We build research vehicles to order, one customer at a time. A university robotics group wants a camera-guided ground vehicle on a power-wheelchair type of base, with a camera mast.

1. One vehicle this year, with no repeat promised. Materials, bought parts and outside work should stay under €14,000, with no tooling charge.
2. We have a general machine and fabrication shop. Outside suppliers cover casting, moulding, forging, spinning, printing, cutting, gears, heat treatment, coating and electronics.
3. Driving straight, it is at most 750 mm wide, 1,300 mm long and 2,050 mm high. It weighs at most 135 kg without payload.
4. It carries a 9 kg payload, up to 180 mm square on plan, strapped down and loaded from above, with 12 V at 1.5 A beside it.
5. It also carries the customer's laptop (356 × 268 × 24 mm), open for use, and a mini-ITX computer board (170 mm square).
6. The customer's camera has a 44 mm square body and a 1/4-20 screw. Its lens stands at least 1.1 m up. The picture's centre can be set by hand from 0.5 to 1.7 m ahead of the nose. The mast takes a 200 N push at camera height. A flag flies at 1.6 m or higher.
7. It works in dry weather on mown grass and paving. It climbs 10 m ramps of 1 in 8, and still drives with one drive wheel in a 20 mm hollow.
8. Top speed lies between 1.8 and 2.5 m/s. It drives for 90 minutes on a charge, from a 24 V wheelchair charger.
9. A stop button 0.7 to 0.9 m up and a radio stop each cut the drive and hold the vehicle on the ramp. It can be pushed with flat batteries.
10. One person can change the batteries, lifting no more than 25 kg at a time.
11. It obeys serial commands or a hand joystick. Tyres, batteries and drive electronics come from ordinary trade stock.

**Design reasoning**

## What the ground and the ramp ask

I set a mass budget of 104 kg. The pieces add up to nearer 120 kg, so the loads use 120 kg plus 9 kg payload, or 1,265 N.

- **Grass**, with rolling drag taken as 10 %: 127 N of thrust.
- **Ramp of 1 in 8**, with 2 % drag: 157 + 25 = 182 N. On 350 mm tyres that is 182 × 0.175 / 2 = 15.9 N m per wheel.
- **Mast**: 200 N at camera height.
- **Bumps**: 3 g on what the frame carries.

## Where the wheels and the weight go

| Choice | Taken | Rejected, and why |
|---|---|---|
| Drive wheels | At the rear, casters in front | In the middle: two more casters, with their sockets and forks, to buy and make |
| Batteries | In line between the drives | Side by side: two 196 mm boxes and their tray make the vehicle about 767 mm wide |
| Motors | Lengthwise under the rails | Crosswise: two, with covered brakes, need 504 mm; the gear cases stand 328 mm apart, and the batteries fill that gap |
| Laptop | On the computer box's lid | In its own bay: 268 mm more takes the length past 1,400 mm |
| Mast | Two posts and a crossbar | One post of the same tube: twice the stress, and in the middle it stands where the laptop's lid opens |

Two 50 x 25 x 2 mm rails and a 40 x 40 x 2 mm cross member form the base. A frame of 20 to 28 mm tube above them carries the deck, two sheet-metal boxes and the mast. A rear shelf holds the stop button and the joystick.

## Getting 12 N m to each wheel, and still being able to push

A 200 W motor at 3,800 rpm gives 0.5 N m. A reduction of 32:1 at about 75 % efficiency makes that 12 N m at 119 rpm, or 2.2 m/s. Two wheels push with 2 × 12 / 0.175 = 137 N, only 8 % over the 127 N of grass. That drag is a guess, so it and the motors' heat are to be measured on mown grass before release. The ramp asks 133 % of the rating for some seconds, against a peak of 36 N m.

The motor lies across the axle's direction, so the first stage is a worm. A single-start worm of 32:1 would lock when the vehicle is pushed. I use five starts at a lead angle of 23.6° for 8:1, then spur gears of 17 and 68 teeth for 4:1. The worm and wheel are a bought, matched set.

Because this gearing runs backward, each motor has a spring-applied 2 N m brake. That is worth 2 × 32 = 64 N m at the wheel, friction aside. A hand release frees it for pushing, and its switch stops the module from driving.

## Keeping four wheels on the ground

Each drive unit hangs under a swing arm whose pivot lies 292 mm ahead of the axle. A swing of ±5° moves the wheel about 25 mm each way. A 5 N/mm spring, squeezed by 42 mm, pushes the arm down with 210 N. The 20 mm pivot pin is pressed into the rail's boss, so only the bronze bushes run. Its bending stress, about 205 MPa, is an estimate still to be tested.

Rollers of 60 mm behind the drive wheels stop a backward tip. They stand 39 mm off the ground. Rollers of 80 mm would stand 29 mm up, and touch behind a short hollow once the wheel had dropped about 17 mm.

## Holding the camera still

The posts are 25 x 1.5 mm tube. With 925 mm from socket mouth to crossbar, 100 N on each post gives 92.5 N m, and 92,500 / 614 mm³ = 151 MPa. I choose S355 for its margin. A cross screw draws each post against its socket's front wall and takes out the play.

The crossbar's axis is 1,357 mm up. Two straps clamp the camera housing to it, and a slot limits the tilt to 30 to 60° down. The lens then stands 1.24 to 1.32 m up. A pole on the crossbar carries the flag, which is tied on by its sleeve.

## Power for 90 minutes

The motors take 22 A at their rating and the rest about 4 A. Allowing 60 % of 70 Ah at this rate, 42 / 26 = 1.6 hours. A 50 Ah pair gives 1.15 hours. A 100 Ah pair of about 30 kg each takes the vehicle to about 138 kg. Two 70 Ah batteries of 21 kg it is, each in its own box, since a single 24 V pack would be a 42 kg lift.

## One of each: materials and processes

The price aim and a run of one rule out moulds, dies and patterns.

| Pieces | Material | Process |
|---|---|---|
| Rails, cross member, seat frame | S235 tube | sawn, coped, welded |
| Arm saddles, anti-tip plates, battery tray, caster fork legs | S355 plate | laser, press brake; bends need room for the tool |
| Gear cases and lids | 6061-T6 | milled; bores must open toward the cutter |
| Shafts, pinions, output gears | 42CrMo4 | turned, hobbed, ground |
| Rim halves | DC01, 2 mm | spun on a former that we turn; the profile must leave it |
| Caster hubs | acetal | turned |
| Battery boxes, stop box, camera housing | PA12 | printed |
| Payload and computer boxes | DC01, 1 mm | laser, press brake, spot welds |
| Deck; shelf | 5052 sheet; acrylic | cut flat |
| Mast posts | S355 tube | sawn, drilled, zinc-plated |

Motors, brakes, worm sets, bearings, tyres, batteries, joystick, lashing straps, flag and the wheelchair power module are bought.

## Two stops, one chain

The button and the radio receiver's contact lie in series with the coils of the contactor and the brake relay. If either opens, battery power leaves the module and both brakes close. The receiver's contact also opens if it loses power or its transmitter.

Each battery has a 60 A fuse. Heavy leads are AWG8 silicone, through a 50 A breaker. A converter feeds 12 V to an interface board, which fuses it for computer, payload and camera. The board also turns serial commands into the joystick's two voltages. The camera's leads wind down the posts and are tied there.

## Building it and getting back in

1. Weld and coat the frames, arms, forks and boxes.
2. Build the gearboxes. The output shaft and countershaft are meshed on the bench and enter the case together; the worm then screws into mesh.
3. Fit drives, arms, springs and casters.
4. Hang the tray, then fit the power electronics, the batteries and their leads.
5. Bolt on the seat frame with its deck and boxes and thread the payload straps, then fit the wheels, boards, shelf and mast with their leads and the flag. The computer box's lid and the laptop come last.
6. Try both stops with the wheels raised.

To change batteries, part one plug, undo two straps and the rear battery's terminals, lift out the rear box and draw the front one back by its loop.

## Check against the brief

| Need | Verdict |
|---|---|
| Width 750 mm | Met driving straight: 669 mm. In a tight turn a caster reaches 406 mm from the middle |
| Length 1,300, height 2,050 mm | Met: about 1,150 mm over the lead loops, and 1,857 mm |
| Mass 135 kg | About 120 kg by estimate; to be weighed |
| Payload and its 12 V | Met: 9 kg under two 25 mm lashing straps, each through a pair of slots 218 mm apart; 2 A |
| Laptop and computer board | Met |
| Lens 1.1 m; view 0.5 to 1.7 m | Met: 1.24 m at the lowest; 0.35 to 1.95 m. The housing, 66 mm wide inside, takes the 44 mm body on its 1/4-20 screw |
| 200 N on the mast | Posts 151 MPa at the socket's mouth and, at the cross screw's holes, 94,800 / 398 mm³ = 238 MPa, under the 355 MPa of S355: met; welds to be tested |
| Flag 1.6 m | Met: the pole reaches 1.85 m, and the flag flies between 1.62 and 1.84 m |
| Ramp 1 in 8 | Torque is there; the anti-tip rollers clear the ramp's foot by under 15 mm at rest (80 mm rollers would by under 5 mm), and by less when thrust lifts the frame on its springs; that and motor heating to be tested |
| 20 mm hollow | Clear by the sum, to be tested: in a short hollow a 20 mm drop of the wheel lowers the anti-tip roller by 20 × 494 / 292 = 34 mm, and it stands 39 mm up. An 80 mm roller, 29 mm up, would touch the level ground behind the hollow. The 5 mm left must also cover the tyre's squash and the frame's lift under thrust, so the loaded vehicle is to be driven through such a hollow before release. In a long one, grip is to be tested. The vehicle leans further back before the 60 mm rollers catch it than it would with 80 mm ones, and that is to be tested on the ramp, also before release |
| Speed 1.8 to 2.5 m/s | 2.2 m/s by calculation; to be tested |
| 90 minutes; charger | 1.6 hours estimated; to be tested. A three-pole XLR socket takes the charger |
| Stops, brake hold, pushing | Button 803 mm up: met; function to be tested |
| 25 kg lift | Met: about 23 kg with the box and lid |
| Serial or joystick; trade stock | Provided; commands to be tested |
| €14,000 | Not costed: prices for bought parts, materials and outside work are to be added up before release. The rims' spinning former could bring a small tooling charge, so we turn it in our own shop and lend it to the spinner, which costs us some hours. Bought drive parts, milled cases, spun rims and printed boxes serve it |

Weak spots I accept:

- At the foot of a ramp steeper than about 21 %, or a little less under thrust, the anti-tip rollers touch and unload the drive wheels.
- At full droop the spring has lost about 37 of its 42 mm of squeeze, so that wheel grips less.
- There are no wheel encoders; the camera is the only sensor.

design.py (build123d, millimetres) builds the pieces and their assembly, and ends with product, the parts list, where each made piece names the folder of its shop programs. Its other words: bodies: what moves as one, the first standing still; joins: how the copies of a body hold; joints: a tree, each at 0 in the pose drawn; stops: copies that meet at the end of a range; couples: gears, screws, belts and cables; rolls: how it runs on the floor; springs: their two ends; order: each copy with the way it comes from, and how far; show: about six seconds of the product at work; along: threaded on before the wire is fixed; bends: pressed aside as the other moves; carries: the load of its use; yearly: how many are made in a year; spec: the ratings, loads, sizes and flows of such a product; drives: what moves each axis; tools: tool points with their payload; harnesses: wires and cables with their ends, holds and runs, cut to length. Part 1 of 4:

FILE: design.py
"""Camera-guided ground vehicle on a rear-drive power-wheelchair base. x forward, y left, z up; origin under the drive axle."""
from math import acos, asin, atan2, cos, degrees, hypot, pi, radians, sin, sqrt, tan

from build123d import *


SIDES = (-1, 1)  # right, left
CLEAR = {3: 3.4, 4: 4.5, 5: 5.5, 6: 6.6, 8: 9}  # ISO 273 clearance holes
PITCH = {3: 0.5, 4: 0.7, 5: 0.8, 6: 1, 8: 1.25, 12: 1.75}
PILOT = 3.2  # for 4.2 tapping screws
END_FLOAT, KEY_GRIP = 0.15, 0.02  # of a shaft between its bearings; a P9 keyway is this much under its key
PENNY_T = 1.5  # large washers
TAPPED_T = 6  # plate that takes an M5 thread
PLUG_GRIP = 0.15  # a plastic plug is this much over its hole
PLATE, PLATE_R = 4, 4  # heavy brackets: thickness, inner bend radius
SLIP, TIGHT = 0.02, 0.01  # comes off a shaft for a slip fit; goes on it for a k6 bearing seat

# Base frame
RAIL_X, RAIL_Y, RAIL_Z, RAIL_SLOPE = -150, 234, 388, 5  # top of the rear end; the rails fall toward the front
RAIL_W, RAIL_H, RAIL_WALL, RAIL_R, RAIL_L = 25, 50, 2, 4, 704
RAIL_IN, RAIL_OUT = RAIL_Y - RAIL_W / 2, RAIL_Y + RAIL_W / 2
PIVOT_AT, PIVOT_DROP, PIVOT_SEAT, PIVOT_D = 446, 28, 30, 20  # along the rail, below its top, diameters
STOP_ARM, STOP_D, STOP_SEAT, SWING = 100, 10, 14, 5  # travel stop of the swing arms
HANGER_AT, REAR_BRACKET_AT, FRONT_BRACKET_AT, SPRING_AT = 73, 160, 560, 24  # along the rail
HANGER_PITCH, REAR_PITCH, FRONT_PITCH = 26, 66, 40
RAIL_BOLTS = [at + k * pitch / 2 for at, pitch in ((HANGER_AT, HANGER_PITCH), (REAR_BRACKET_AT, REAR_PITCH), (FRONT_BRACKET_AT, FRONT_PITCH)) for k in SIDES]
CROSS_X, CROSS_TOP, CROSS_W, CROSS_H, CROSS_BOLT_Y = 347, 339, 40, 40, 125  # as deep as the flat of the rail's wall
CRUSH_D = 10  # sleeves that keep bolts from crushing the frame's tubes
SOCKET_X, SOCKET_Z, SOCKET_H, SOCKET_D = 558, 246, 84, 40

# Bearings: bore, outside, width, inner ring's outside
B608, B6001, B6004, B6903 = (8, 22, 7, 12.5), (12, 28, 8, 17.1), (20, 42, 12, 27), (17, 30, 7, 21.2)

# Casters
CASTER_D, CASTER_W, CASTER_BEAD, CASTER_RIM_D, TRAIL = 200, 50, 96, 108, 72  # tyre 200 x 50
CASTER_HUB_W, CASTER_WEB, CASTER_PCD = 50, 7, 62
FORK_W, FORK_TOP, FORK_BOLT_X, FORK_BOLT_Z = 60, 214, 3, 190  # inside width; heights above the ground
CROWN_TOP, CROWN_T, CROWN_W = 229, 5, FORK_W + 2 * PLATE + 1  # inside width
PAD, PAD_X, FORK_TRAVEL, FORK_PIVOT_D, FORK_STOP_X = (22, 52, 12), -10, 8, 12, 23
CROWN_REAR, BRIDGE_REAR, BRIDGE_FRONT = -24, -33, 27
STEM_TOP_BEARING = 52  # above the socket's lower end

# Drive wheels
TYRE_D, TYRE_W, WHEEL_Y, LUGS = 350, 72, 298, 60
AXLE_Z = TYRE_D / 2
BEAD_D, RIM_D, RIM_W, RIM_T, RIM_WEB_D = 203, 236, 54, 2, 182  # rim for a 3.00-8 tyre
RIM_PCD, RIM_SLOT_W, RIM_SLOT_ARC, RIM_BOLT_SPREAD, RIM_HOLE_D = 156, 12, 26, 22, 5
HUB_D, HUB_FLANGE_D, HUB_FLANGE_T, HUB_RECESS, HUB_PCD, HUB_CLOCK = 36, 116, 10, 4, 72, 65

# Gearbox: x forward from the axle, y up, z outboard from the worm's plane
DRIVE_Y = 208
SPUR_M, PINION_Z, GEAR_Z, BACKLASH = 1.5, 17, 68, 0.12
WORM_M, WORM_STARTS, WHEEL_Z, LEAD_ANGLE, WORM_PD, WORM_L, WORM_Y = 1.25, 5, 40, 23.6, 15.6, 26, 35.1
WORM_LEAD = pi * WORM_M / cos(radians(LEAD_ANGLE)) * WORM_STARTS
WORM_FLANK = tan(radians(20)) / cos(radians(LEAD_ANGLE))  # slope in the axial section
WHEEL_W, WHEEL_RIM_W, WHEEL_D, WHEEL_BACKLASH = 16, 12, 58.5, 0.25
WORM_PIN_D, WORM_PIN_L, WORM_PIN_X = 2.5, 10, 81
COUNTER_X = SPUR_M * (PINION_Z + GEAR_Z) / 2
LID_FACE, GEAR_FLOOR, CASE_WEB, WHEEL_FLOOR, CASE_SIDE, FLANGE_SIDE, BOSS_END = -32, -13, -6, 10, 23, 32, 50
CASE_FRONT, CASE_TOP, BOSS_D, LID_T = 140, 85, 52, 12
GEAR_ROOM_D, WHEEL_ROOM_D, CARRIER_D, CARRIER_X, COUPLING_ROOM = 109, 62, 36, 100, 28
WORM_REAR, WORM_FRONT = 43, 85  # the worm's shoulders
OUTPUT_BEARING, GEAR_FROM, GEAR_TO, GEAR_HUB_TO, HUB_FROM, AXLE_D, AXLE_END = 28, -30, -15, -5, 54, 17, 125
SEAL_W, OUTPUT_SEAL_D, INPUT_SEAL_X, COUPLING_X, COUPLING_L, FLAT = 7, 35, 103, 111, 26, 3.5
SLEEVE_FROM, SLEEVE_D, HUB_WASHER_T = OUTPUT_BEARING + B6004[2], 25, 6
HUB_TO = WHEEL_Y - DRIVE_Y + RIM_T + HUB_FLANGE_T
GEAR_KEY, HUB_KEY, WHEEL_KEY = (5, 22, -18, 3), (5, 32, 76, 3), (4, 14, 0, 2.5)  # DIN 6885 A: width, length, middle, depth in the shaft
LID_SCREWS = [(x, k * y) for x, y in ((-48, 36), (30, 52), (97, 17)) for k in SIDES]
LID_DOWELS = [(0, k * 60) for k in SIDES]
MOUNT_SCREWS = [(x, z) for x in (45, 105) for z in (-20, 10)]
MOTOR_SCREWS = [(a * 24, b * 42) for a in SIDES for b in SIDES]  # across, up
MOTOR_D, MOTOR_L, MOTOR_FLANGE, BRUSH_AT, LEAD_AT = 84, 192, 8, 173, 145
BRAKE_D, BRAKE_L, BRAKE_PCD, COVER_L, COVER_PCD, LEVER_AT, LEVER_LEAN = 76, 32, 66, 60, 40, 10, 33
RELEASE_SWITCH, RELEASE_SWITCH_X = (6.5, 20, 10), 32
MOTOR_Z = AXLE_Z + WORM_Y

# Swing arms
SADDLE_Z, SADDLE_REAR, SADDLE_FRONT, SADDLE_IN, SADDLE_OUT, SADDLE_LOW = AXLE_Z + CASE_TOP, -105, 244, 168, 256, 208
ARM_TUBE_D, ARM_TUBE_L, COLLAR, BUSH_D, BUSH_FLANGE = 34, 42, 6, 26, 3
ARM_TUBE_OUT = RAIL_IN - COLLAR - BUSH_FLANGE
PIN_END = ARM_TUBE_OUT - ARM_TUBE_L - BUSH_FLANGE - 0.3
LUG_YS, LUG_REAR = (174, 204), 35
ROLLER_X, ROLLER_Y, ROLLER_Z, ROLLER_D, ROLLER_GAP = -202, 194, 69, 60, 30
SPRING_D, SPRING_WIRE, SPRING_L, SPRING_FREE, SPRING_COILS, SEAT_T, SEAT_PEG = 38, 4, 110, 152, 13, 4, 10

# Batteries and power
BATTERY = (170, 260, 205)  # BCI group 24
POST_Y, POST_H, FUSE_X, FUSE_H, FUSE_BAR = 95, 10, 28, 12, 2
BIN, BIN_WALL, BIN_R, BIN_LID_H, BIN_XS = (196, 294, 240), 3, 12, 27, (-64, 136)
STRAP_AT, STRAP_L, STRAP_W, STRAP_T, STRAP_RISE = (0, 208), 135, 25, 1.5, 40  # anchored over the box's centre of mass
LOOP_AT, ANCHOR_T, HOLD_DOWN_X, LINK_Y = (-66, 50), 6, 60, -50
BIN_LID_T, BIN_LID_POST = 4, (62, 119)
TRAY_T, TRAY_Z, TRAY_REAR, TRAY_FRONT, TRAY_Y, TRAY_LIP = 2.5, 110.5, -165, 238, 152, 25  # inside faces
MODULE_Z, MODULE_X, MODULE, MODULE_BOLTS = 216, 325, (110, 110, 45), (63, 35)
SHELF_BOLT_Y, SHELF_BOLT_Z = 40, 195
CONVERTER_X, CONVERTER_Y, CONVERTER = 448, 60, (64, 160, 44)
SWITCHGEAR_X, BREAKER_Y, CONTACTOR_Y, SWITCHGEAR_BOLT = 284, 118, -85, 30
LEDGE_Z = CROSS_TOP + TRAY_T

# Seat frame and deck
SEAT_Y, SEAT_Z, SEAT_D, TUBE_WALL = 190, 423.5, 25, 1.5
BACK_X, BACK_Z, BACK_D, BACK_L = 63, 413.5, 28, 466
STUB_X, STUB_Z, STUB_D, STUB_H = 789, 407, 28, 103
FRONT_BAR_X, FRONT_BAR_D = 745, 20
BEARER_Y, BEARER_TAB, BEARER_HOLE, REAR_BOLT, FRONT_BOLT = 212, 39, 25, (24, 398), (411, 390)
CANE_X, CANE_BOLTS = 66, (476, 540)
ARMREST_X, ARMREST_Z, ARMREST_W, ARMREST_H, ARMREST_R = 96, 416, 25, 25, 3
CHARGE_Y, CHARGE_Z, CHARGE_TAB_T, XLR_SCREWS = 150, 420, 3, [(-9.5, 12), (9.5, -12)]  # XLR D-size flange
DECK_REAR, DECK_FRONT, DECK_Y, DECK_T, DECK_BOLTS = 40, 772, 199, 3, (135, 450, 715)
DECK_Z = SEAT_Z + SEAT_D / 2 + DECK_T

# Boxes, shelf and what they carry; places are from the middle of a box's lower rear edge
BOX_L, BOX_W, BOX_H, BOX_T, BOX_R, BOX_LAP, BOX_XS = 325, 340, 222, 1, 2, 42, (40, 450)
BOX_HOOD, BOX_RIM, BOX_RELIEF = 34, 12, 5
BOX_BOLTS = [(x, k * 143) for x in (68, 272) for k in SIDES]
BOX_LID_SCREWS, BOX_LID_SCREW_Z, BOX_LID_PLAY = (60, 285), 211, 0.5
GROMMET_D = 20
FLOOR_PORT, END_PORT, FRONT_PORT = (255, -20), (-100, 65), (120, 90)
PAYLOAD_PORTS = [(4, 56), (105, 56)]
KNOCKOUTS = [((-80, 50), 36), ((-36, 50), 22), ((62, 56), 22)]
PAYLOAD_X, STRAP_SLOT_X, STRAP_SLOT_Y = 200, 55, 112  # the load stands ahead of the laptop's lid
PAYLOAD_SOCKET_AT, PAYLOAD_SOCKET_SCREW = (-70, 160), 47
PANEL_X, PANEL_Z, PANEL, PANEL_SCREWS = 186, 97, (243, 160, 3), [(a * 113, b * 72) for a in SIDES for b in SIDES]
DSUBS, DSUB_PITCH, DINS, DIN_PITCH, USB_AT, FIREWIRE_AT, OUTLET_AT = [(-78, 1), (-78, -53)], 25, [(-10, 2), (15, 2)], 26, (-37, -52), (63, 2), (35, -52)
BOARD_AT, BOARD, BOARD_HOLES = (130, -80), (140, 100, 1.6), [(a * 65, b * 45) for a in SIDES for b in SIDES]
BOARD_PLUGS = {"J1": (58, 10), "J2": (48, 38), "J3": (48, -38), "J4": (24, -41), "J5": (-42, 41), "J6": (-62, 22), "J7": (16, 41), "J8": (-64, -26), "J9": (-64, 0)}  # pin 1
STANDOFF_D = 5.4
PC_AT, PC_HOLES, STANDOFF = (125, 70), [(-78.7, 74.8), (78.7, 52), (-78.7, -80.1), (78.7, -80.1)], 10  # mini-ITX
RADIO_X, RADIO_Z, RADIO, RADIO_SCREW = -20, 42, (24, 34, 20), 23.5  # in the stop box
SHELF_L, SHELF_LAP, SHELF_W, SHELF_T, SHELF_Z = 340, 22, 300, 6, 685
BRACKET_Y, BRACKET_ARM, BRACKET_LEG, BRACKET_T = 137, 300, 240, 1.2
BRACKET_ROOT_HOLE, BRACKET_SPREAD, BRACKET_TIP_HOLE = 30, 15, 10
STOP_BOX_AT, STOP_BOX, STOP_BOX_WALL, STOP_BOX_SCREW, BUTTON_HOLE = (-288, 13), (84, 84, 94), 3, 34, 22.3
JOYSTICK_AT, JOYSTICK_D = (-134, -10), 40
LAPTOP_X, LAPTOP, LAPTOP_OPEN, LAPTOP_LID_T, VELCRO = 68, (268, 356, 24), 145, 10, (40, 25, 2)
LAPTOP_Z = DECK_Z + BOX_H + BOX_R + BOX_T + VELCRO[2]

# Mast
MAST_X, MAST_D, MAST_SOCKET_D, MAST_SOCKET_Z, MAST_SOCKET_H, MAST_BOLT_Z, MAST_TOP = 355, 25, 32, 386, 46, 409, 1331
MAST_SOCKET_WALL, MAST_COPE, MAST_GUSSET_L = 3.2, 2, 70
MAST_Y = SEAT_Y + SEAT_D / 2 + MAST_SOCKET_D / 2 - MAST_COPE
HEAD_D, HEAD_WALL, HEAD_LOW, HEAD_BOLT_Z = 21.3, 2, 1140, 1163
BAR_Z, BAR_D, BAR_L = 1357, 32, 534
CLIP_T, CLIP_W, CLIP_PITCH, CLIP_GAP = 2, 20, 56, 1  # the gap lets the screws draw the strap tight
TEE_Y, TEE_L, TEE_D, POLE_D, POLE_FOOT, POLE_L, POLE_LEAN, POLE_SCREW = -100, 76, 41, 25, 19, 480, 5, 33
FLAG = (250, 200, 0.5)  # length, height, thickness
CAMERA_TILT, HOUSING_W, HOUSING_FRONT, HOUSING_LOW, HOUSING_TOP, HOUSING_WALL = 30, 72, 114, -80, 90, 3
TILT_RANGE = 30
HOUSING_BACK = BAR_D / 2 + TAPPED_T
LENS_Z, LENS_D, LENS_END, CAMERA_X, CAMERA_W, SIDE_PORT = 50, 42, 162, 81, 44, (72, -58)
HOUSING_SCREWS = [(k * 29, z) for k in SIDES for z in (HOUSING_LOW + 7, HOUSING_TOP - 7)]

UP, DOWN, FORE, AFT = (0, 0, 1), (0, 0, -1), (1, 0, 0), (-1, 0, 0)
STANDING = (Align.CENTER, Align.CENTER, Align.MIN)


# ---------------------------------------------------------------- sketches and features that many pieces share

def outline(points, plane=Plane.XY):
    """A closed sketch through (u, v) or (u, v, corner radius)."""
    with BuildSketch(plane) as sketch:
        with BuildLine():
            Polyline(*[p[:2] for p in points], close=True)
        make_face()
        for p in points:
            if len(p) > 2:
                fillet(sketch.vertices().sort_by_distance((*p[:2], 0))[0], p[2])
    return sketch.sketch


def half_section(points):
    """The sketch of a turned piece, through (diameter, z) or (diameter, z, chamfer)."""
    corners = [Vector(p[0] / 2, p[1]) for p in points]
    path = []
    for k, (p, here) in enumerate(zip(points, corners)):
        beside = (corners[k - 1], corners[(k + 1) % len(corners)])
        path += [here + (other - here).normalized() * p[2] for other in beside] if len(p) > 2 else [here]
    return outline([(v.X, v.Y) for v in path], Plane.XZ)


def bent_section(points, t, r, plane):
    """The section of bent sheet: one face runs through the points, the metal lies to their left. A third number is that bend's own inner radius."""
    corners = [Vector(*p[:2]) for p in points]
    ways = [(b - a).normalized() for a, b in zip(corners, corners[1:])]
    near, far = [], []
    for p, here, a, b in zip(points, corners, ways[:1] + ways, ways + ways[-1:]):
        there = here + Vector(-a.Y - b.Y, a.X + b.X) * (t / (1 + a.dot(b)))
        inner, turn = p[2] if len(p) > 2 else r, a.cross(b).Z
        near.append((here.X, here.Y, inner + t * (turn > 0))[: 3 if turn else 2])
        far.append((there.X, there.Y, inner + t * (turn < 0))[: 3 if turn else 2])
    return outline(near + far[::-1], plane)


def rounded_box(size, r, at=(0, 0, 0), mode=Mode.ADD):
    """A block with rounded upright corners that stands on `at`."""
    with BuildSketch(Plane(origin=at)) as sketch:
        RectangleRounded(size[0], size[1], r)
    extrude(sketch.sketch, size[2], mode=mode)


def disc(d, z0, z1, at=((0, 0),), plane=Plane.XY, mode=Mode.ADD):
    """Cylinders from z0 to z1 along the plane's normal."""
    with Locations(*[plane.location * Pos(u, v, (z0 + z1) / 2) for u, v in at]):
        Cylinder(d / 2, abs(z1 - z0), mode=mode)


def bore(d, z0, z1, at=((0, 0),), plane=Plane.XY):
    disc(d, z0, z1, at, plane, Mode.SUBTRACT)


def through(d, at=((0, 0),), plane=Plane.XY):
    bore(d, -1500, 1500, at, plane)


def block(x, y, z, mode=Mode.ADD):
    """A box between the pairs of coordinates."""
    with Locations((sum(x) / 2, sum(y) / 2, sum(z) / 2)):
        Box(abs(x[1] - x[0]), abs(y[1] - y[0]), abs(z[1] - z[0]), mode=mode)


def polar(r, angle):
    return r * cos(radians(angle)), r * sin(radians(angle))


def circle_of(pcd, count, start=0):
    return [polar(pcd / 2, start + 360 * k / count) for k in range(count)]


def ring(inside, outside, length):
    with BuildPart() as part:
        disc(outside, 0, length)
        through(inside)
    return part.part


def tube(d, length, wall=TUBE_WALL):
    return ring(d - 2 * wall, d, length)


def turned(points):
    with BuildPart() as part:
        revolve(half_section(points), Axis.Z)
    return part.part


def tip_diameter(module, teeth):
    return module * (teeth + 2)


def gear_section(module, teeth, backlash):
    """Involute teeth of 20 degrees, one of them on +x."""
    pitch, pressure = module * teeth / 2, radians(20)
    base, root, tip = pitch * cos(pressure), pitch - 1.25 * module, pitch + module
    foot = max(base, root)

    def half(r):
        roll = acos(min(base / r, 1))
        return degrees(pi / 2 / teeth - backlash / 2 / pitch + tan(pressure) - pressure - tan(roll) + roll)

    with BuildSketch() as sketch:
        with BuildLine():
            for k in range(teeth):
                a, step = 360 * k / teeth, 360 / teeth
                for s in SIDES:
                    ThreePointArc(*[polar(r, a + s * half(r)) for r in (foot, (foot + tip) / 2, tip)])
                    if foot > root:
                        Line(polar(root, a + s * half(foot)), polar(foot, a + s * half(foot)))
                ThreePointArc(polar(tip, a - half(tip)), polar(tip, a), polar(tip, a + half(tip)))
                ThreePointArc(polar(root, a + half(foot)), polar(root, a + step / 2), polar(root, a + step - half(foot)))
        make_face()
    return sketch.sketch


def shaft_keyway(key, shaft_d):
    width, length, middle, depth = key
    with BuildSketch(Plane(origin=(shaft_d / 2 - depth, 0, middle), x_dir=UP, z_dir=FORE)) as sketch:
        SlotOverall(length, width - KEY_GRIP)
    extrude(sketch.sketch, width, mode=Mode.SUBTRACT)


def keyway_top(key, shaft_d):
    return shaft_d / 2 + key[0] - key[3] + 0.3


def hub_keyway(key, shaft_d):
    block((0, keyway_top(key, shaft_d)), (-key[0] / 2, key[0] / 2), (-200, 200), Mode.SUBTRACT)


def facing(point, way, x_dir=None):
    """The place at a point whose z runs along `way`."""
    return Plane(origin=point, z_dir=way, x_dir=x_dir or ((0, 1, 0) if abs(way[0]) > 0.9 else FORE)).location


def on_rail(y):
    return Pos(RAIL_X, y, RAIL_Z) * Rot(0, RAIL_SLOPE, 0)


def rail_point(along, up):
    """(x, z) of a point that is given along and above the rail's top."""
    p = (on_rail(0) * Pos(along, 0, up)).position
    return p.X, p.Z


def from_rail(x, z):
    p = (on_rail(0).inverse() * Pos(x, 0, z)).position
    return p.X, p.Z


PIVOT = rail_point(PIVOT_AT, -PIVOT_DROP)
STOP = rail_point(PIVOT_AT - STOP_ARM, -PIVOT_DROP)


# ---------------------------------------------------------------- base frame

def make_side_rail():
    with BuildPart() as part:
        with BuildSketch(Plane.YZ):
            with Locations((0, -RAIL_H / 2)):
                RectangleRounded(RAIL_W, RAIL_H, RAIL_R)
                RectangleRounded(RAIL_W - 2 * RAIL_WALL, RAIL_H - 2 * RAIL_WALL, RAIL_R - RAIL_WALL, mode=Mode.SUBTRACT)
        extrude(amount=RAIL_L)
        through(SOCKET_D, [(SOCKET_X, 0)], Plane(on_rail(0).inverse()))  # coped to the upright socket
        through(PIVOT_SEAT, [(PIVOT_AT, -PIVOT_DROP)], Plane.XZ)
        through(STOP_SEAT, [(PIVOT_AT - STOP_ARM, -PIVOT_DROP)], Plane.XZ)
        through(CRUSH_D + 0.2, [(x, 0) for x in RAIL_BOLTS])
        bore(SEAT_PEG, -RAIL_H, -RAIL_H / 2, [(SPRING_AT, 0)])
    return part.part


def make_cross_member():
    with BuildPart() as part:
        with BuildSketch(Plane.XZ):
            RectangleRounded(CROSS_W, CROSS_H, RAIL_R)
            RectangleRounded(CROSS_W - 2 * RAIL_WALL, CROSS_H - 2 * RAIL_WALL, RAIL_R - RAIL_WALL, mode=Mode.SUBTRACT)
        extrude(amount=RAIL_IN, both=True)
        through(CRUSH_D + 0.2, [(0, s * CROSS_BOLT_Y) for s in SIDES])
    return part.part


def make_rail_sleeve():
    return tube(CRUSH_D, RAIL_H)


def make_cross_sleeve():
    return tube(CRUSH_D, CROSS_H)


SOCKET_SEAT = B6903[1] - 0.02  # N7


def make_caster_socket(stock=0):
    """stock: what the lathe leaves in a seat that is finished after welding."""
    seat, mouth, low, high = SOCKET_SEAT - stock, B6903[1] + 2, B6903[2], STEM_TOP_BEARING
    return turned([(seat, 0, 0.5 + stock / 2), (SOCKET_D - 5, 0, 0.5), (SOCKET_D - 5, 5), (SOCKET_D, 8), (SOCKET_D, SOCKET_H, 0.5), (mouth, SOCKET_H, 0.5),
                   (mouth, high + low + 2), (seat, high + low - stock), (seat, high), (25, high), (25, low), (seat, low)])


def make_socket_gusset():
    """Under the rail, behind the caster socket."""
    front, (x, z) = SOCKET_X - SOCKET_D / 2, rail_point(0, -RAIL_H)
    top = [(at, z - (at - x) * tan(radians(RAIL_SLOPE))) for at in (front, front - 14)]
    with BuildPart() as part:
        extrude(outline([*top, (front - 11, SOCKET_Z + 12, 4), (front, SOCKET_Z + 12)]), PLATE / 2, both=True)
    return part.part


PIN_SEAT_D, PIN_SEAT_END = PIVOT_D + 0.04, RAIL_W + COLLAR - 0.5  # r6 in the reamed boss
PIN_FACE, PIN_NECK, PIN_SCREW_SEAT, PIN_L, PIN_ROOM = 5, 9, 13, RAIL_OUT - PIN_END, 26  # from the rail's outer face; the last is a diameter


def make_pivot_boss(stock=0):
    """z runs inboard from the rail's outer face."""
    seat, end, hole, lead_in = PIVOT_SEAT - 0.3, RAIL_W + COLLAR, PIVOT_D - stock, 0.5 + stock / 2
    return turned([(PIN_ROOM, 0, 0.3), (seat, 0, 0.8), (seat, RAIL_W), (34, RAIL_W), (34, end, 0.5), (hole, end, lead_in), (hole, PIN_NECK, lead_in), (PIN_ROOM, PIN_NECK)])


def pivot_pin(shank):
    return turned([(14, PIN_FACE, 0.5), (PIN_ROOM - 1, PIN_FACE, 0.5), (PIN_ROOM - 1, PIN_NECK), *shank, (8.5, PIN_L), (8.5, PIN_SCREW_SEAT), (14, PIN_SCREW_SEAT)])


def make_pivot_pin():
    """Pressed into the boss, so that only the bronze bushes run. 300 N sideways at the tyre and the weight bend it by 155 N m: 205 MPa."""
    journal = PIVOT_D - SLIP
    return pivot_pin([(PIN_SEAT_D, PIN_NECK), (PIN_SEAT_D, PIN_SEAT_END), (journal, PIN_SEAT_END), (journal, PIN_L, 1)])


STOP_L = RAIL_IN - LUG_YS[1] + 1


def make_stop_pin():
    """Welded into both walls of the rail. A bump of 3 g puts 1.7 kN on it: 100 MPa."""
    seat = STOP_SEAT - 0.2
    return turned([(0, -RAIL_W), (seat, -RAIL_W, 1), (seat, 0), (18, 0), (18, 12, 1), (STOP_D, 12), (STOP_D, STOP_L, 0.5), (0, STOP_L)])


def make_battery_tray():
    floor, wide = TRAY_Z - TRAY_T, TRAY_Y - 7
    with BuildPart() as part:
        extrude(bent_section([(TRAY_REAR - TRAY_T, TRAY_Z + TRAY_LIP), (TRAY_REAR - TRAY_T, floor), (TRAY_FRONT + TRAY_T, floor), (TRAY_FRONT + TRAY_T, CROSS_TOP), (CROSS_X + 16, CROSS_TOP)],
                             TRAY_T, TRAY_T, Plane.XZ), wide, both=True)
        out = TRAY_Y + TRAY_T
        extrude(bent_section([(-out, TRAY_Z + TRAY_LIP), (-out, floor), (out, floor), (out, TRAY_Z + TRAY_LIP)], TRAY_T, TRAY_T, Plane.YZ.offset(TRAY_REAR + 7)), TRAY_FRONT - TRAY_REAR - 14, FORE)
        for x in BIN_XS:
            rounded_box((140, 220, 10), 20, (x, 0, floor - 1), Mode.SUBTRACT)
        with BuildSketch(Plane.YZ.offset(TRAY_FRONT)):
            with Locations(*[(s * 95, 225) for s in SIDES]):
                RectangleRounded(55, 150, 15)
            with Locations((0, 268)):
                RectangleRounded(90, 90, 15)
        extrude(amount=TRAY_T, mode=Mode.SUBTRACT)
        bore(CLEAR[6], CROSS_TOP - 1, LEDGE_Z + 1, [(CROSS_X, s * CROSS_BOLT_Y) for s in SIDES])
        bore(CLEAR[5], CROSS_TOP - 1, LEDGE_Z + 1, [(SWITCHGEAR_X + k * SWITCHGEAR_BOLT, y) for y in (BREAKER_Y, CONTACTOR_Y) for k in SIDES])
        through(CLEAR[6], [(s * SHELF_BOLT_Y, SHELF_BOLT_Z) for s in SIDES], Plane.YZ)
    return part.part


def make_tray_hanger():
    """Lies on the rail's top at the origin; +y is outboard."""
    inner = TRAY_Y + TRAY_T + PLATE - RAIL_Y
    with BuildPart() as part:
        extrude(bent_section([(inner, -265), (inner, 0), (RAIL_W / 2 - 2, 0)], PLATE, PLATE_R, Plane.YZ), 23, both=True)
        through(CLEAR[6], [(k * HANGER_PITCH / 2, 0) for k in SIDES])
    return part.part


MODULE_HOLES = [(MODULE_X + a * MODULE_BOLTS[0], b * MODULE_BOLTS[1]) for a in SIDES for b in SIDES]
CONVERTER_HOLES = [(CONVERTER_X, CONVERTER_Y + k * (CONVERTER[1] / 2 + 7)) for k in SIDES]


def make_module_shelf():
    rear, front, step = TRAY_FRONT + TRAY_T, CONVERTER_X + 28, CONVERTER_X - 36
    left = CONVERTER_HOLES[1][1] + 9
    with BuildPart() as part:
        extrude(bent_section([(front, MODULE_Z), (rear, MODULE_Z), (rear, SHELF_BOLT_Z - 25)], TRAY_T, TRAY_T, Plane.XZ), left, both=True)
        extrude(outline([(rear, -58), (front, -58, 8), (front, left, 8), (step, left, 8), (step - 20, 58, 10), (rear, 58)]), 400, UP, mode=Mode.INTERSECT)
        for size, at in (((90, 60), (MODULE_X, 0)), ((30, 130), (CONVERTER_X - 4, CONVERTER_Y))):
            rounded_box((*size, TRAY_T), 10, (*at, MODULE_Z - TRAY_T), Mode.SUBTRACT)
        through(CLEAR[5], MODULE_HOLES + CONVERTER_HOLES)
        through(CLEAR[6], [(s * SHELF_BOLT_Y, SHELF_BOLT_Z) for s in SIDES], Plane.YZ)
    return part.part


def make_battery_box():
    inside = (BIN[0] - 2 * BIN_WALL, BIN[1] - 2 * BIN_WALL, BIN[2])
    with BuildPart() as part:
        rounded_box(BIN, BIN_R)
        fillet(part.edges().group_by(Axis.Z)[0], 3)
        rounded_box(inside, BIN_R - BIN_WALL, (0, 0, BIN_WALL), Mode.SUBTRACT)
        for a in SIDES:  # ribs that locate the battery
            for b in SIDES:
                block((a * (BATTERY[0] / 2 + 1), a * inside[0] / 2), (b * 80, b * 83), (BIN_WALL, 160))
                block((a * 50, a * 53), (b * (BATTERY[1] / 2 + 1), b * inside[1] / 2), (BIN_WALL, 160))
        for s in SIDES:  # pads for the straps' bolts: a snatch of 2 g bears on them with 7 MPa
            disc(22, s * (BIN[1] / 2 - ANCHOR_T), s * inside[1] / 2, [STRAP_AT, LOOP_AT], Plane.XZ)
        through(CLEAR[5], [STRAP_AT, LOOP_AT], Plane.XZ)
    return part.part


def battery_lid(notches):
    lip = [size - 2 * BIN_WALL - 1.4 for size in BIN[:2]]
    with BuildPart() as part:
        rounded_box((*BIN[:2], BIN_LID_H), BIN_R)
        fillet(part.edges().group_by(Axis.Z)[-1], 5)
        rounded_box((*lip, 20), BIN_R - BIN_WALL, (0, 0, -20))
        rounded_box((lip[0] - 7, lip[1] - 7, 20 + BIN_LID_H - BIN_LID_T), 6, (0, 0, -20), Mode.SUBTRACT)
        for way, y in notches:  # for the leads; staggered, so that one skirt is whole at every section
            block((way * 80, way * BIN[0]), (y - 17, y + 17), (-20, 16), Mode.SUBTRACT)
        x, y = BIN_LID_POST  # posts that keep the battery down, on two ribs
        disc(14, BIN_WALL + BATTERY[2] + 0.5 - BIN[2], BIN_LID_H - 1, [(a * x, b * y) for a in SIDES for b in SIDES])
        for a in SIDES:
            block((a * x - 2, a * x + 2), (2 - lip[1] / 2, lip[1] / 2 - 2), (16, BIN_LID_H - 1))
    return part.part


def make_rear_battery_lid():
    return battery_lid([(1, LINK_Y)])


def make_front_battery_lid():
    return battery_lid([(-1, LINK_Y), (1, 0)])


def webbing_handle(length, r):
    """Polyester webbing, about the two bolts that clamp its ends under large washers."""
    y = BIN[1] / 2
    with BuildPart() as part:
        extrude(bent_section([(16, -y), (-length, -y), (-length, y), (16, y)], STRAP_T, r, Plane.XY), STRAP_W / 2, both=True)
        through(CLEAR[5], plane=Plane.XZ)
    return part.part


def make_carry_strap():
    return webbing_handle(STRAP_L, 28)


def make_pull_loop():
    """Draws the front box out from under the deck without tipping it."""
    return webbing_handle(BIN[0] / 2 + LOOP_AT[0] + 1.5, BIN_R)


def make_hold_down_strap():
    """Round the tray, the box and its lid."""
    y, top = TRAY_Y + TRAY_T, TRAY_Z + BIN[2] + BIN_LID_H
    side = [(y, TRAY_Z - TRAY_T, 2 * TRAY_T), (y, TRAY_Z + TRAY_LIP + 2, 60), (BIN[1] / 2, top, 5)]
    inside = outline(side + [(-u, v, r) for u, v, r in side[::-1]], Plane.YZ)
    outside = offset(inside, STRAP_T)
    with BuildPart() as part:
        extrude(outside, STRAP_W / 2, both=True)
        extrude(inside, STRAP_W, both=True, mode=Mode.SUBTRACT)
        rounded_box((STRAP_W + 7, 40, 10), 3, (0, 115, top))  # cam buckle
        block((-STRAP_W / 2, STRAP_W / 2), (120, 130), (top + 4, top + 10), Mode.SUBTRACT)
    return part.part


# ---------------------------------------------------------------- swing arms

def make_left_saddle():
    with BuildPart() as part:
        extrude(bent_section([(SADDLE_IN, SADDLE_Z), (SADDLE_OUT - PLATE, SADDLE_Z), (SADDLE_OUT - PLATE, SADDLE_LOW)], PLATE, PLATE_R, Plane.YZ.offset(SADDLE_REAR)), SADDLE_FRONT - SADDLE_REAR, FORE)
        through(CLEAR[6], [(x, DRIVE_Y + z) for x, z in MOUNT_SCREWS])
        with BuildSketch(Plane.XZ):
            with Locations((SADDLE_FRONT - 26, SADDLE_LOW + 24)):
                SlotOverall(26, 10)
        extrude(amount=-SADDLE_OUT, mode=Mode.SUBTRACT)
    return part.part


def make_right_saddle():
    with BuildPart() as part:
        mirror(make_left_saddle(), Plane.XZ)
    return part.part


def make_arm_lug():
    """About the pivot. The stop pin meets the ends of the curved slot; the tail ribs the saddle past the gearbox's screws."""
    foot, tail, play = SADDLE_Z + PLATE - PIVOT[1], LUG_REAR - PIVOT[0], 0.75
    reach = SWING - degrees(play / STOP_ARM)
    with BuildPart() as part:
        extrude(outline([(tail, foot), (SADDLE_FRONT - PIVOT[0] - 4, foot), (25, -25, 20), (25, 24, 22), (-116, 33, 10), (-140, foot + 28, 30), (tail, foot + 6, 3)]), PLATE / 2, both=True)
        through(ARM_TUBE_D + 0.2)
        with BuildSketch():
            with BuildLine(mode=Mode.PRIVATE):
                path = CenterArc((0, 0), STOP_ARM, 180 - RAIL_SLOPE - reach, 2 * reach)
            SlotArc(path, STOP_D + 2 * play)
        extrude(amount=PLATE, both=True, mode=Mode.SUBTRACT)
    return part.part


def make_arm_tube(stock=0):
    hole, lead_in = BUSH_D - stock, 0.5 + stock / 2
    return turned([(hole, 0, lead_in), (ARM_TUBE_D, 0, 0.5), (ARM_TUBE_D, ARM_TUBE_L, 0.5), (hole, ARM_TUBE_L, lead_in)])


def make_anti_tip_plate():
    """Its slot slips over the saddle's tail."""
    top, under = SADDLE_Z + PLATE, SADDLE_Z - 0.2
    with BuildPart() as part:
        extrude(outline([(25, top), (25, top + 6), (-60, top + 22, 30), (-120, top + 22, 15), (-128, 235, 40), (ROLLER_X - 21, ROLLER_Z - 5, 14), (ROLLER_X + 5, ROLLER_Z - 21, 14),
                         (-105, 195, 40), (-70, 238, 10), (-70, under), (SADDLE_REAR, under), (SADDLE_REAR, top)]), PLATE / 2, both=True)
        through(CLEAR[8], [(ROLLER_X, ROLLER_Z)])
    return part.part


def make_spring_tab():
    root = ROLLER_Y + ROLLER_GAP / 2 + PLATE - RAIL_Y
    with BuildPart() as part:
        extrude(outline([(-20, root, 3), (42, root), (42, root + 8), (18, 20, 10), (-20, 20, 15)]), PLATE / 2, both=True)
        through(SEAT_PEG)
    return part.part


def make_spring_seat():
    guide = SPRING_D - 2 * SPRING_WIRE - 1
    return turned([(0, -4), (SEAT_PEG - 0.3, -4, 0.5), (SEAT_PEG - 0.3, 0), (SPRING_D + 2, 0, 0.5), (SPRING_D + 2, SEAT_T, 0.5), (guide, SEAT_T), (guide, SEAT_T + 5), (guide - 8, SEAT_T + 16), (0, SEAT_T + 16)])


def make_suspension_spring():
    return tube(SPRING_D, SPRING_L, SPRING_WIRE)


def make_anti_tip_roller():
    half = ROLLER_GAP / 2 - 0.5
    with BuildPart() as part:
        side = [(6.1, half), (12, half), (14, half - 2.5), (ROLLER_D / 2, half - 2.5, 9)]
        revolve(outline(side + [(p[0], -p[1], *p[2:]) for p in side[::-1]], Plane.XZ), Axis.Z)
    return part.part


def sleeve(inside, outside, length):
    return turned([(inside, 0), (outside, 0, 0.3), (outside, length, 0.3), (inside, length)])


def make_roller_sleeve():
    return sleeve(8.2, 12, ROLLER_GAP)


# ---------------------------------------------------------------- casters

STEM_SHOULDER = SOCKET_Z - CROWN_TOP
STEM_THREAD = STEM_SHOULDER + STEM_TOP_BEARING + B6903[2] - 0.5
STEM_L = STEM_THREAD + 20


def make_caster_stem():
    """A kerb, 780 N aslant, bends it by 92 N m: 190 MPa. Its end is threaded M12."""
    d = B6903[0] - SLIP
    return turned([(0, -CROWN_T), (19.7, -CROWN_T, 0.5), (19.7, 0), (30, 0), (30, STEM_SHOULDER - 2, 1), (20.5, STEM_SHOULDER - 2), (20.5, STEM_SHOULDER), (d, STEM_SHOULDER),
                   (d, STEM_THREAD, 0.5), (12, STEM_THREAD), (12, STEM_L, 1.2), (0, STEM_L)])


def make_stem_spacer():
    return sleeve(B6903[0] + 0.5, 21, STEM_TOP_BEARING - B6903[2])


def make_caster_crown():
    y, under = CROWN_W / 2, CROWN_TOP - CROWN_T
    with BuildPart() as part:
        extrude(bent_section([(-y, 0), (-y, under), (y, under), (y, 0)], CROWN_T, 1.5 * CROWN_T, Plane.YZ), 50, both=True)
        extrude(outline([(CROWN_REAR, CROWN_TOP), (CROWN_REAR, 176, 16), (18, 176, 12), (38, 205, 8), (38, CROWN_TOP)], Plane.XZ), FORK_W, both=True, mode=Mode.INTERSECT)
        through(CLEAR[8], [(FORK_BOLT_X, FORK_BOLT_Z)], Plane.XZ)
        through(20)
    return part.part


def make_fork_leg():
    x, z = -TRAIL, CASTER_D / 2
    with BuildPart() as part:
        extrude(outline([(BRIDGE_REAR - 3, FORK_TOP, 3), (BRIDGE_REAR - 3, 177, 15), (x - 25, z - 1, 16), (x + 2, z - 25, 16), (30, 184, 15), (30, FORK_TOP, 3)]), PLATE / 2, both=True)
        through(CLEAR[8], [(x, z)])
        through(FORK_PIVOT_D, [(FORK_BOLT_X, FORK_BOLT_Z)])  # reamed in line after welding
    return part.part


def make_fork_bridge():
    with BuildPart() as part:
        block((BRIDGE_REAR, BRIDGE_FRONT), (-FORK_W / 2, FORK_W / 2), (-PLATE, 0))
    return part.part


def make_fork_stop():
    with BuildPart() as part:
        Box(PLATE, 40, CROWN_TOP - CROWN_T - FORK_TOP, align=STANDING)
    return part.part


def make_fork_sleeve():
    return sleeve(8.2, FORK_PIVOT_D - 0.06, CROWN_W)


def make_fork_pad():
    """75 Shore A, squeezed by 2: its 28 N m keep the fork on its front stop against the 17 N m of the loaded vehicle."""
    with BuildPart() as part:
        rounded_box(PAD, 4)
    return part.part


def caster_hub_blank():
    half, seat = CASTER_HUB_W / 2, B608[1] - 0.1  # the bearing stretches the acetal by 0.5 %
    return turned([(18, 0), (CASTER_BEAD, 0, 0.5), (CASTER_BEAD, 17), (CASTER_RIM_D, 17), (CASTER_RIM_D, 22, 1), (CASTER_BEAD - 12, 22), (CASTER_BEAD - 12, CASTER_WEB), (34, CASTER_WEB),
                   (34, half, 1), (seat, half, 0.5), (seat, half - B608[2]), (18, half - B608[2])])


def make_caster_hub_half():
    with BuildPart() as part:
        add(caster_hub_blank())
        through(CLEAR[5], circle_of(CASTER_PCD, 3))
    return part.part


def make_axle_sleeve():
    return sleeve(8.2, 12, CASTER_HUB_W - 2 * B608[2])


def make_axle_spacer():
    return sleeve(8.2, 12, (FORK_W - CASTER_HUB_W) / 2)


def make_caster_tyre():
    r, w = CASTER_D / 2, CASTER_W / 2
    with BuildPart() as part:
        side = [(CASTER_BEAD / 2 - 1, 17), (CASTER_RIM_D / 2 + 1, 17), (CASTER_RIM_D / 2 + 9, w, 12), (r, w, 21)]
        revolve(outline(side + [(p[0], -p[1], *p[2:]) for p in side[::-1]], Plane.XZ), Axis.Z)
        with BuildSketch(Plane.XZ):  # ribs
            with Locations(*[(r - drop, k * z) for z, drop in ((3.5, 0), (10, 1), (16, 3.8)) for k in SIDES]):
                Rectangle(4, 1.6)
        revolve(axis=Axis.Z, mode=Mode.SUBTRACT)
    return part.part


# ---------------------------------------------------------------- drive wheels

RIM_FACE = [(HUB_D / 2 + 0.1, 0), (RIM_WEB_D / 2, 0), (BEAD_D / 2, RIM_W / 2 - 9), (BEAD_D / 2 + 3, RIM_W / 2), (RIM_D / 2, RIM_W / 2 + 4)]  # on the tyre's side
RIM_SLOTS = [HUB_CLOCK + 45 + 90 * k for k in range(4)]
RIM_BOLTS = [polar(RIM_PCD / 2, a + 45 + k * RIM_BOLT_SPREAD) for a in RIM_SLOTS for k in SIDES]
RIM_HOLES = circle_of(RIM_PCD, 4, HUB_CLOCK)
HUB_BOLTS = circle_of(HUB_PCD, 4, HUB_CLOCK)


def make_rim_half():
    with BuildPart() as part:
        revolve(bent_section(RIM_FACE, RIM_T, 4, Plane.XZ), Axis.Z)
        through(CLEAR[6], RIM_BOLTS + HUB_BOLTS)
        through(RIM_HOLE_D, RIM_HOLES)
        with BuildSketch():
            for angle in RIM_SLOTS:
                with BuildLine(mode=Mode.PRIVATE):
                    path = CenterArc((0, 0), RIM_PCD / 2, angle - RIM_SLOT_ARC / 2, RIM_SLOT_ARC)
                SlotArc(path, RIM_SLOT_W)
        extrude(amount=RIM_T, mode=Mode.SUBTRACT)
    return part.part


def wheel_hub_blank():
    back = HUB_TO - HUB_FLANGE_T
    return turned([(AXLE_D, HUB_FROM, 0.5), (HUB_D, HUB_FROM, 1), (HUB_D, back), (HUB_FLANGE_D, back, 0.5), (HUB_FLANGE_D, HUB_TO, 4), (AXLE_D, HUB_TO, 0.5)])


def make_wheel_hub():
    with BuildPart() as part:
        add(wheel_hub_blank())
        with BuildSketch(Plane.XY.offset(HUB_TO)) as clover:
            Circle(33)
            with Locations(*HUB_BOLTS):
                Circle(13)
            fillet(clover.vertices().filter_by(lambda v: abs(Vector(v.X, v.Y).length - 33) < 0.01 and abs(v.Y) > 0.01), 6)
            Circle(15, mode=Mode.SUBTRACT)
        extrude(amount=-HUB_RECESS, mode=Mode.SUBTRACT)
        through(CLEAR[6], HUB_BOLTS)
        hub_keyway(HUB_KEY, AXLE_D)
    return part.part


def make_drive_tyre():
    r, w = TYRE_D / 2, TYRE_W / 2
    with BuildPart() as part:
        side = [(RIM_FACE[2][0] - 2, RIM_FACE[2][1]), (*RIM_FACE[3], 4), RIM_FACE[4], (RIM_D / 2 + 10, w, 20), (r, w, 26)]
        revolve(outline(side + [(p[0], -p[1], *p[2:]) for p in side[::-1]], Plane.XZ), Axis.Z)
        with BuildSketch(Plane.XZ):  # rings on the sidewalls
            with Locations(*[(at, k * w) for at in (136, 144) for k in SIDES]):
                Rectangle(1.5, 1.2)
        revolve(axis=Axis.Z)
        with BuildSketch(Plane.XZ):  # running grooves
            with Locations((r, -6), (r, 6)):
                Rectangle(7, 3)
        revolve(axis=Axis.Z, mode=Mode.SUBTRACT)
        notches = [extrude(outline([(r + 2, k * 9), (r - 4, k * 9), (r - 7, k * 22), (r - 16, k * (w - 5)), (r - 28, k * (w + 1)), (r + 2, k * (w + 1))], Plane.XZ), 3, both=True, mode=Mode.PRIVATE)
                   .rotate(Axis.Z, k * 90 / LUGS) for k in SIDES]
        with PolarLocations(0, LUGS, 90 / LUGS):
            add(notches, mode=Mode.SUBTRACT)
    return part.part


# ---------------------------------------------------------------- drive units: worm stage 8:1, spur stage 4:1

LID_SCREW_DEPTH, DOWEL_DEPTH, MOUNT_DEPTH, MOTOR_SCREW_DEPTH = 15, 8, 17, 15
COUNTER, LEAD_IN = [(COUNTER_X, 0)], 1


def mouth(part, d, axis):
    """The last edge of that diameter along the axis."""
    return part.edges().filter_by(GeomType.CIRCLE).filter_by(lambda e: abs(2 * e.radius - d) < 0.01).group_by(axis)[-1]


def gear_case_blank():
    nose = [(CASE_FRONT, -15), (CASE_FRONT, CASE_TOP)]
    with BuildPart() as part:
        extrude(outline([(-65, -65, 64), (15, -65, 60), *nose, (30, CASE_TOP, 5), (30, 65, 11), (-65, 65, 64)], Plane.XY.offset(LID_FACE)), CASE_WEB - LID_FACE, UP)
        extrude(outline([(-29, -37, 28), (85, -37, 20), *nose, (30, CASE_TOP, 5), (30, 29, 11), (-29, 29, 28)], Plane.XY.offset(CASE_WEB)), CASE_SIDE - CASE_WEB, UP)
        extrude(outline([(120, -23), *nose, (120, CASE_TOP)], Plane.XY.offset(CASE_SIDE)), FLANGE_SIDE - CASE_SIDE, UP)
        disc(BOSS_D, CASE_SIDE, BOSS_END)
    return part.part


def make_right_gear_case():
    with BuildPart() as part:
        add(gear_case_blank())
        # output shaft
        bore(GEAR_ROOM_D, LID_FACE, GEAR_FLOOR)
        bore(B6004[1] + 2, GEAR_FLOOR, OUTPUT_BEARING - 6)
        bore(B6004[1], GEAR_FLOOR, OUTPUT_BEARING + B6004[2])
        bore(OUTPUT_SEAL_D, GEAR_FLOOR, BOSS_END)
        # countershaft
        bore(WHEEL_ROOM_D, LID_FACE, WHEEL_FLOOR, COUNTER)
        bore(B6001[1], WHEEL_FLOOR, WHEEL_FLOOR + B6001[2], COUNTER)
        bore(23, WHEEL_FLOOR, WHEEL_FLOOR + B6001[2] + 1, COUNTER)
        # worm
        for d, x in ((17, WORM_REAR - B608[2] - 2), (B608[1], WORM_REAR - B608[2]), (CARRIER_D, CARRIER_X)):
            bore(d, x, CASE_FRONT, [(WORM_Y, 0)], Plane.YZ)
        chamfer(mouth(part, OUTPUT_SEAL_D, Axis.Z) + mouth(part, CARRIER_D, Axis.X), LEAD_IN)
        bore(4, LID_FACE, LID_FACE + LID_SCREW_DEPTH, LID_SCREWS)
        bore(4, LID_FACE, LID_FACE + DOWEL_DEPTH, LID_DOWELS)
        bore(6, -CASE_TOP, MOUNT_DEPTH - CASE_TOP, MOUNT_SCREWS, Plane.XZ)
        bore(5, CASE_FRONT - MOTOR_SCREW_DEPTH, CASE_FRONT, [(WORM_Y + up, across) for across, up in MOTOR_SCREWS], Plane.YZ)
    return part.part


def make_left_gear_case():
    with BuildPart() as part:
        mirror(make_right_gear_case(), Plane.XZ)
    return part.part


LID_SINK = 5


def make_gear_case_lid():
    """Its joint face lies on z = 0."""
    with BuildPart() as part:
        extrude(outline([(-65, -65, 64), (15, -65, 60), (105, -29, 20), (105, 29, 20), (15, 65, 60), (-65, 65, 64)]), LID_T, DOWN)
        for bearing, at in ((B6903, [(0, 0)]), (B6001, COUNTER)):
            bore(bearing[1], -bearing[2] - END_FLOAT, 0, at)
            bore(bearing[1] - 5, -bearing[2] - 1, 0, at)
            chamfer(mouth(part, bearing[1], Axis.Z), LEAD_IN / 2)
        through(CLEAR[4], LID_SCREWS)
        bore(8, -LID_T, LID_SINK - LID_T, LID_SCREWS)
        through(4.05, LID_DOWELS)
    return part.part


WORM_START, WORM_END, WORM_SEAT_D = WORM_REAR - B608[2], COUPLING_X + COUPLING_L / 2 - 1, B608[0] + 0.009  # m5
WORM_FROM = COUNTER_X - WORM_L / 2

def worm_shaft_blank(slip=B608[0] - SLIP, seat=WORM_SEAT_D):
    with BuildPart() as part:
        disc(slip, WORM_START, WORM_FRONT)
        disc(seat, WORM_FRONT, WORM_END)
        ends = part.edges().filter_by(GeomType.CIRCLE).sort_by(Axis.Z)
        chamfer([ends[0], ends[-1]], 0.5)
    return part.part


def make_worm_shaft():
    with BuildPart() as part:
        add(worm_shaft_blank())
        block((FLAT, 10), (-10, 10), (COUPLING_X, WORM_END), Mode.SUBTRACT)
        through(WORM_PIN_D, [(0, WORM_PIN_X)], Plane.YZ)
    return part.part


def make_worm():
    """Case-hardened and ground; five starts, right hand, flanks straight in the axial section. Its hubs thrust on the bearings."""
    root, tip = WORM_PD / 2 - 1.25 * WORM_M, WORM_PD / 2 + WORM_M
    step = 360 / WORM_STARTS

    def half(r):
        return step / 4 - (r - WORM_PD / 2) * WORM_FLANK * 360 / WORM_LEAD

    with BuildSketch(Plane.XY.offset(WORM_FROM)) as section:
        with BuildLine():
            for k in range(WORM_STARTS):
                a = k * step - 180 * WORM_L / WORM_LEAD
                for s in SIDES:
                    ThreePointArc(*[polar(r, a + s * half(r)) for r in (root, WORM_PD / 2, tip)])
                ThreePointArc(polar(tip, a - half(tip)), polar(tip, a), polar(tip, a + half(tip)))
                ThreePointArc(polar(root, a + half(root)), polar(root, a + step / 2), polar(root, a + step - half(root)))
        make_face()
    with BuildPart() as part:
        disc(11.5, WORM_REAR, WORM_FRONT)
        add(Solid.extrude_linear_with_rotation(section.sketch.face(), (0, 0, WORM_FROM), (0, 0, WORM_L), 360 * WORM_L / WORM_LEAD))
        bore(B608[0], WORM_REAR, WORM_FRONT)
        bore(WORM_PIN_D, -WORM_PD, WORM_PD, [(0, WORM_PIN_X)], Plane.YZ)
    return part.part


def worm_wheel_section(z):
    """The teeth at z from the middle plane; each gap is what a thread of the worm sweeps out."""
    pitch, step, reach = WORM_LEAD / WORM_STARTS, 360 / WHEEL_Z, WORM_PD / 2 + 1.25 * WORM_M
    root, throat = (WORM_Y - sqrt(r ** 2 - z ** 2) for r in (reach - 0.05, WORM_PD / 2 - WORM_M))
    tip = min(throat, WHEEL_D / 2)

    def flank(radius, side):
        angles = []
        for angle in range(-30, 31):
            x, along = polar(radius, angle)
            r = hypot(WORM_Y - x, z)
            if r <= reach:
                thread = side * (pitch / 4 + WHEEL_BACKLASH / 2 - (r - WORM_PD / 2) * WORM_FLANK) + WORM_LEAD * atan2(z, WORM_Y - x) / (2 * pi)
                angles.append(angle - (along - thread) / pitch * step)
        return radius, max(angles) if side > 0 else min(angles)

    falling, rising = ([flank(root + (tip - root) * k / 4, side) for k in range(5)][::side] for side in SIDES)
    edges = []
    for k in range(WHEEL_Z):
        down, up, following = ([polar(r, a + (k + n + 0.5) * step) for r, a in points] for points, n in ((falling, 0), (rising, 0), (falling, 1)))
        edges += [Edge.make_spline(down, parameters=range(5)), Edge.make_line(down[-1], up[0]), Edge.make_spline(up, parameters=range(5)), Edge.make_line(up[-1], following[0])]
    return Pos(0, 0, z) * Face(Wire(edges))


def make_worm_wheel():
    """Throated, and matched to its worm: the flanks touch along lines, with 130 MPa at the rated 3.1 N m and 220 MPa at the peak (DIN 3996)."""
    with BuildPart() as part:
        loft([worm_wheel_section(k * WHEEL_RIM_W / 8) for k in range(-4, 5)])
        disc(24, -WHEEL_W / 2, WHEEL_W / 2)
        through(B6001[0])
        chamfer(part.edges().filter_by(GeomType.CIRCLE).filter_by(lambda e: e.radius < 7), 0.5)
        hub_keyway(WHEEL_KEY, B6001[0])
    return part.part


PINION_FROM, PINION_TO = GEAR_FROM - 1, GEAR_TO + 1


def countershaft_blank(pinion_d=tip_diameter(SPUR_M, PINION_Z), to_grind=0):
    d, start, end = B6001[0] + TIGHT + to_grind, LID_FACE - B6001[2], WHEEL_FLOOR + B6001[2]
    return turned([(0, start), (d, start, 0.5), (d, LID_FACE), (16, LID_FACE), (16, PINION_FROM), (pinion_d, PINION_FROM), (pinion_d, PINION_TO), (18, PINION_TO),
                   (18, -WHEEL_W / 2), (d, -WHEEL_W / 2), (d, end, 0.5), (0, end)])


def make_countershaft():
    with BuildPart() as part:
        add(countershaft_blank(20))
        extrude(Pos(0, 0, PINION_FROM) * gear_section(SPUR_M, PINION_Z, BACKLASH), PINION_TO - PINION_FROM, UP)
        shaft_keyway(WHEEL_KEY, B6001[0])
    return part.part


GEAR_HOLE_D, GEAR_HOLES = 22, circle_of(62, 6, 30)


def output_gear_blank(rim_d=tip_diameter(SPUR_M, GEAR_Z)):
    return turned([(AXLE_D, GEAR_FROM, 0.5), (rim_d, GEAR_FROM), (rim_d, GEAR_TO), (32, GEAR_TO), (32, GEAR_HUB_TO, 0.5), (AXLE_D, GEAR_HUB_TO, 0.5)])


def make_output_gear():
    with BuildPart() as part:
        extrude(Pos(0, 0, GEAR_FROM) * gear_section(SPUR_M, GEAR_Z, BACKLASH), GEAR_TO - GEAR_FROM, UP)
        through(40)
        add(output_gear_blank(50))
        through(GEAR_HOLE_D, GEAR_HOLES)
        hub_keyway(GEAR_KEY, AXLE_D)
    return part.part


def output_shaft_blank():
    start, seat, slip, step = LID_FACE - B6903[2], B6004[0] + TIGHT, B6004[0] - SLIP, HUB_FROM - 2
    return turned([(0, start), (AXLE_D + TIGHT, start, 0.5), (AXLE_D + TIGHT, GEAR_HUB_TO), (25, GEAR_HUB_TO, 0.5), (25, OUTPUT_BEARING, 0.5), (seat, OUTPUT_BEARING), (seat, SLEEVE_FROM - 0.5),
                   (slip, SLEEVE_FROM), (slip, step, 0.5), (AXLE_D - SLIP, step), (AXLE_D - SLIP, HUB_TO - 2, 0.5), (12, HUB_TO - 2), (12, AXLE_END, 1.2), (0, AXLE_END)])


def make_seal_sleeve(to_grind=0):
    """The seal runs on it, and the wheel nut clamps the hub through it against the bearing: 50 N m, 21 kN, put 40 MPa on the aluminium."""
    d, flange = SLEEVE_D + to_grind, HUB_D - 2
    return turned([(B6004[0], SLEEVE_FROM, 0.3), (d, SLEEVE_FROM, 0.7 + to_grind / 2), (d, BOSS_END + 1), (flange, BOSS_END + 1), (flange, HUB_FROM, 0.3), (B6004[0], HUB_FROM, 0.3)])


def make_output_shaft():
    with BuildPart() as part:
        add(output_shaft_blank())
        shaft_keyway(GEAR_KEY, AXLE_D)
        shaft_keyway(HUB_KEY, AXLE_D)
    return part.part


def make_gear_spacer():
    return ring(AXLE_D + 0.2, 21, GEAR_FROM - LID_FACE)


def make_wheel_spacer():
    return ring(B6001[0] + 0.2, 17, WHEEL_FLOOR - WHEEL_W / 2)


CARRIER_NOSE, GROOVE_D, GROOVE_X, GROOVE_W = WORM_FRONT + B608[2] + END_FLOAT, 32.8, 104, 3  # O-ring 32 x 2, squeezed by 20 %


def seal_carrier_blank():
    nose, spigot, body = CARRIER_NOSE, B608[1] - 0.1, CARRIER_D - 0.04
    return turned([(18, nose), (spigot, nose, 0.5), (spigot, CARRIER_X), (body, CARRIER_X, 0.5), (body, CASE_FRONT, 0.5), (COUPLING_ROOM, CASE_FRONT, 0.5),
                   (COUPLING_ROOM, INPUT_SEAL_X + SEAL_W + 0.5), (B608[1], INPUT_SEAL_X + SEAL_W + 0.5, 0.5), (B608[1], INPUT_SEAL_X), (18, INPUT_SEAL_X)])


def make_seal_carrier():
    """Holds the worm's front bearing in, carries the input seal and centres the motor."""
    with BuildPart() as part:
        add(seal_carrier_blank())
        add(Pos(0, 0, GROOVE_X) * ring(GROOVE_D, CARRIER_D + 1, GROOVE_W), mode=Mode.SUBTRACT)
    return part.part


def make_brake_cover():
    with BuildPart() as part:
        disc(MOTOR_D, 0, COVER_L)
        fillet(part.edges().group_by(Axis.Z)[-1], 14)
        revolve(outline([(0, 0), (MOTOR_D / 2 - 2.5, 0), (MOTOR_D / 2 - 2.5, COVER_L - 2.5, 11.5), (0, COVER_L - 2.5)], Plane.XZ), Axis.Z, mode=Mode.SUBTRACT)
        screws = circle_of(COVER_PCD, 2)
        disc(14, BRAKE_L, COVER_L - 1, screws)
        bore(9, BRAKE_L + 4, COVER_L, screws)
        through(CLEAR[4], screws)
        block((-50, 50), (-5, 5), (0, LEVER_AT + 5), Mode.SUBTRACT)  # for the release lever and the brake's leads
    return part.part
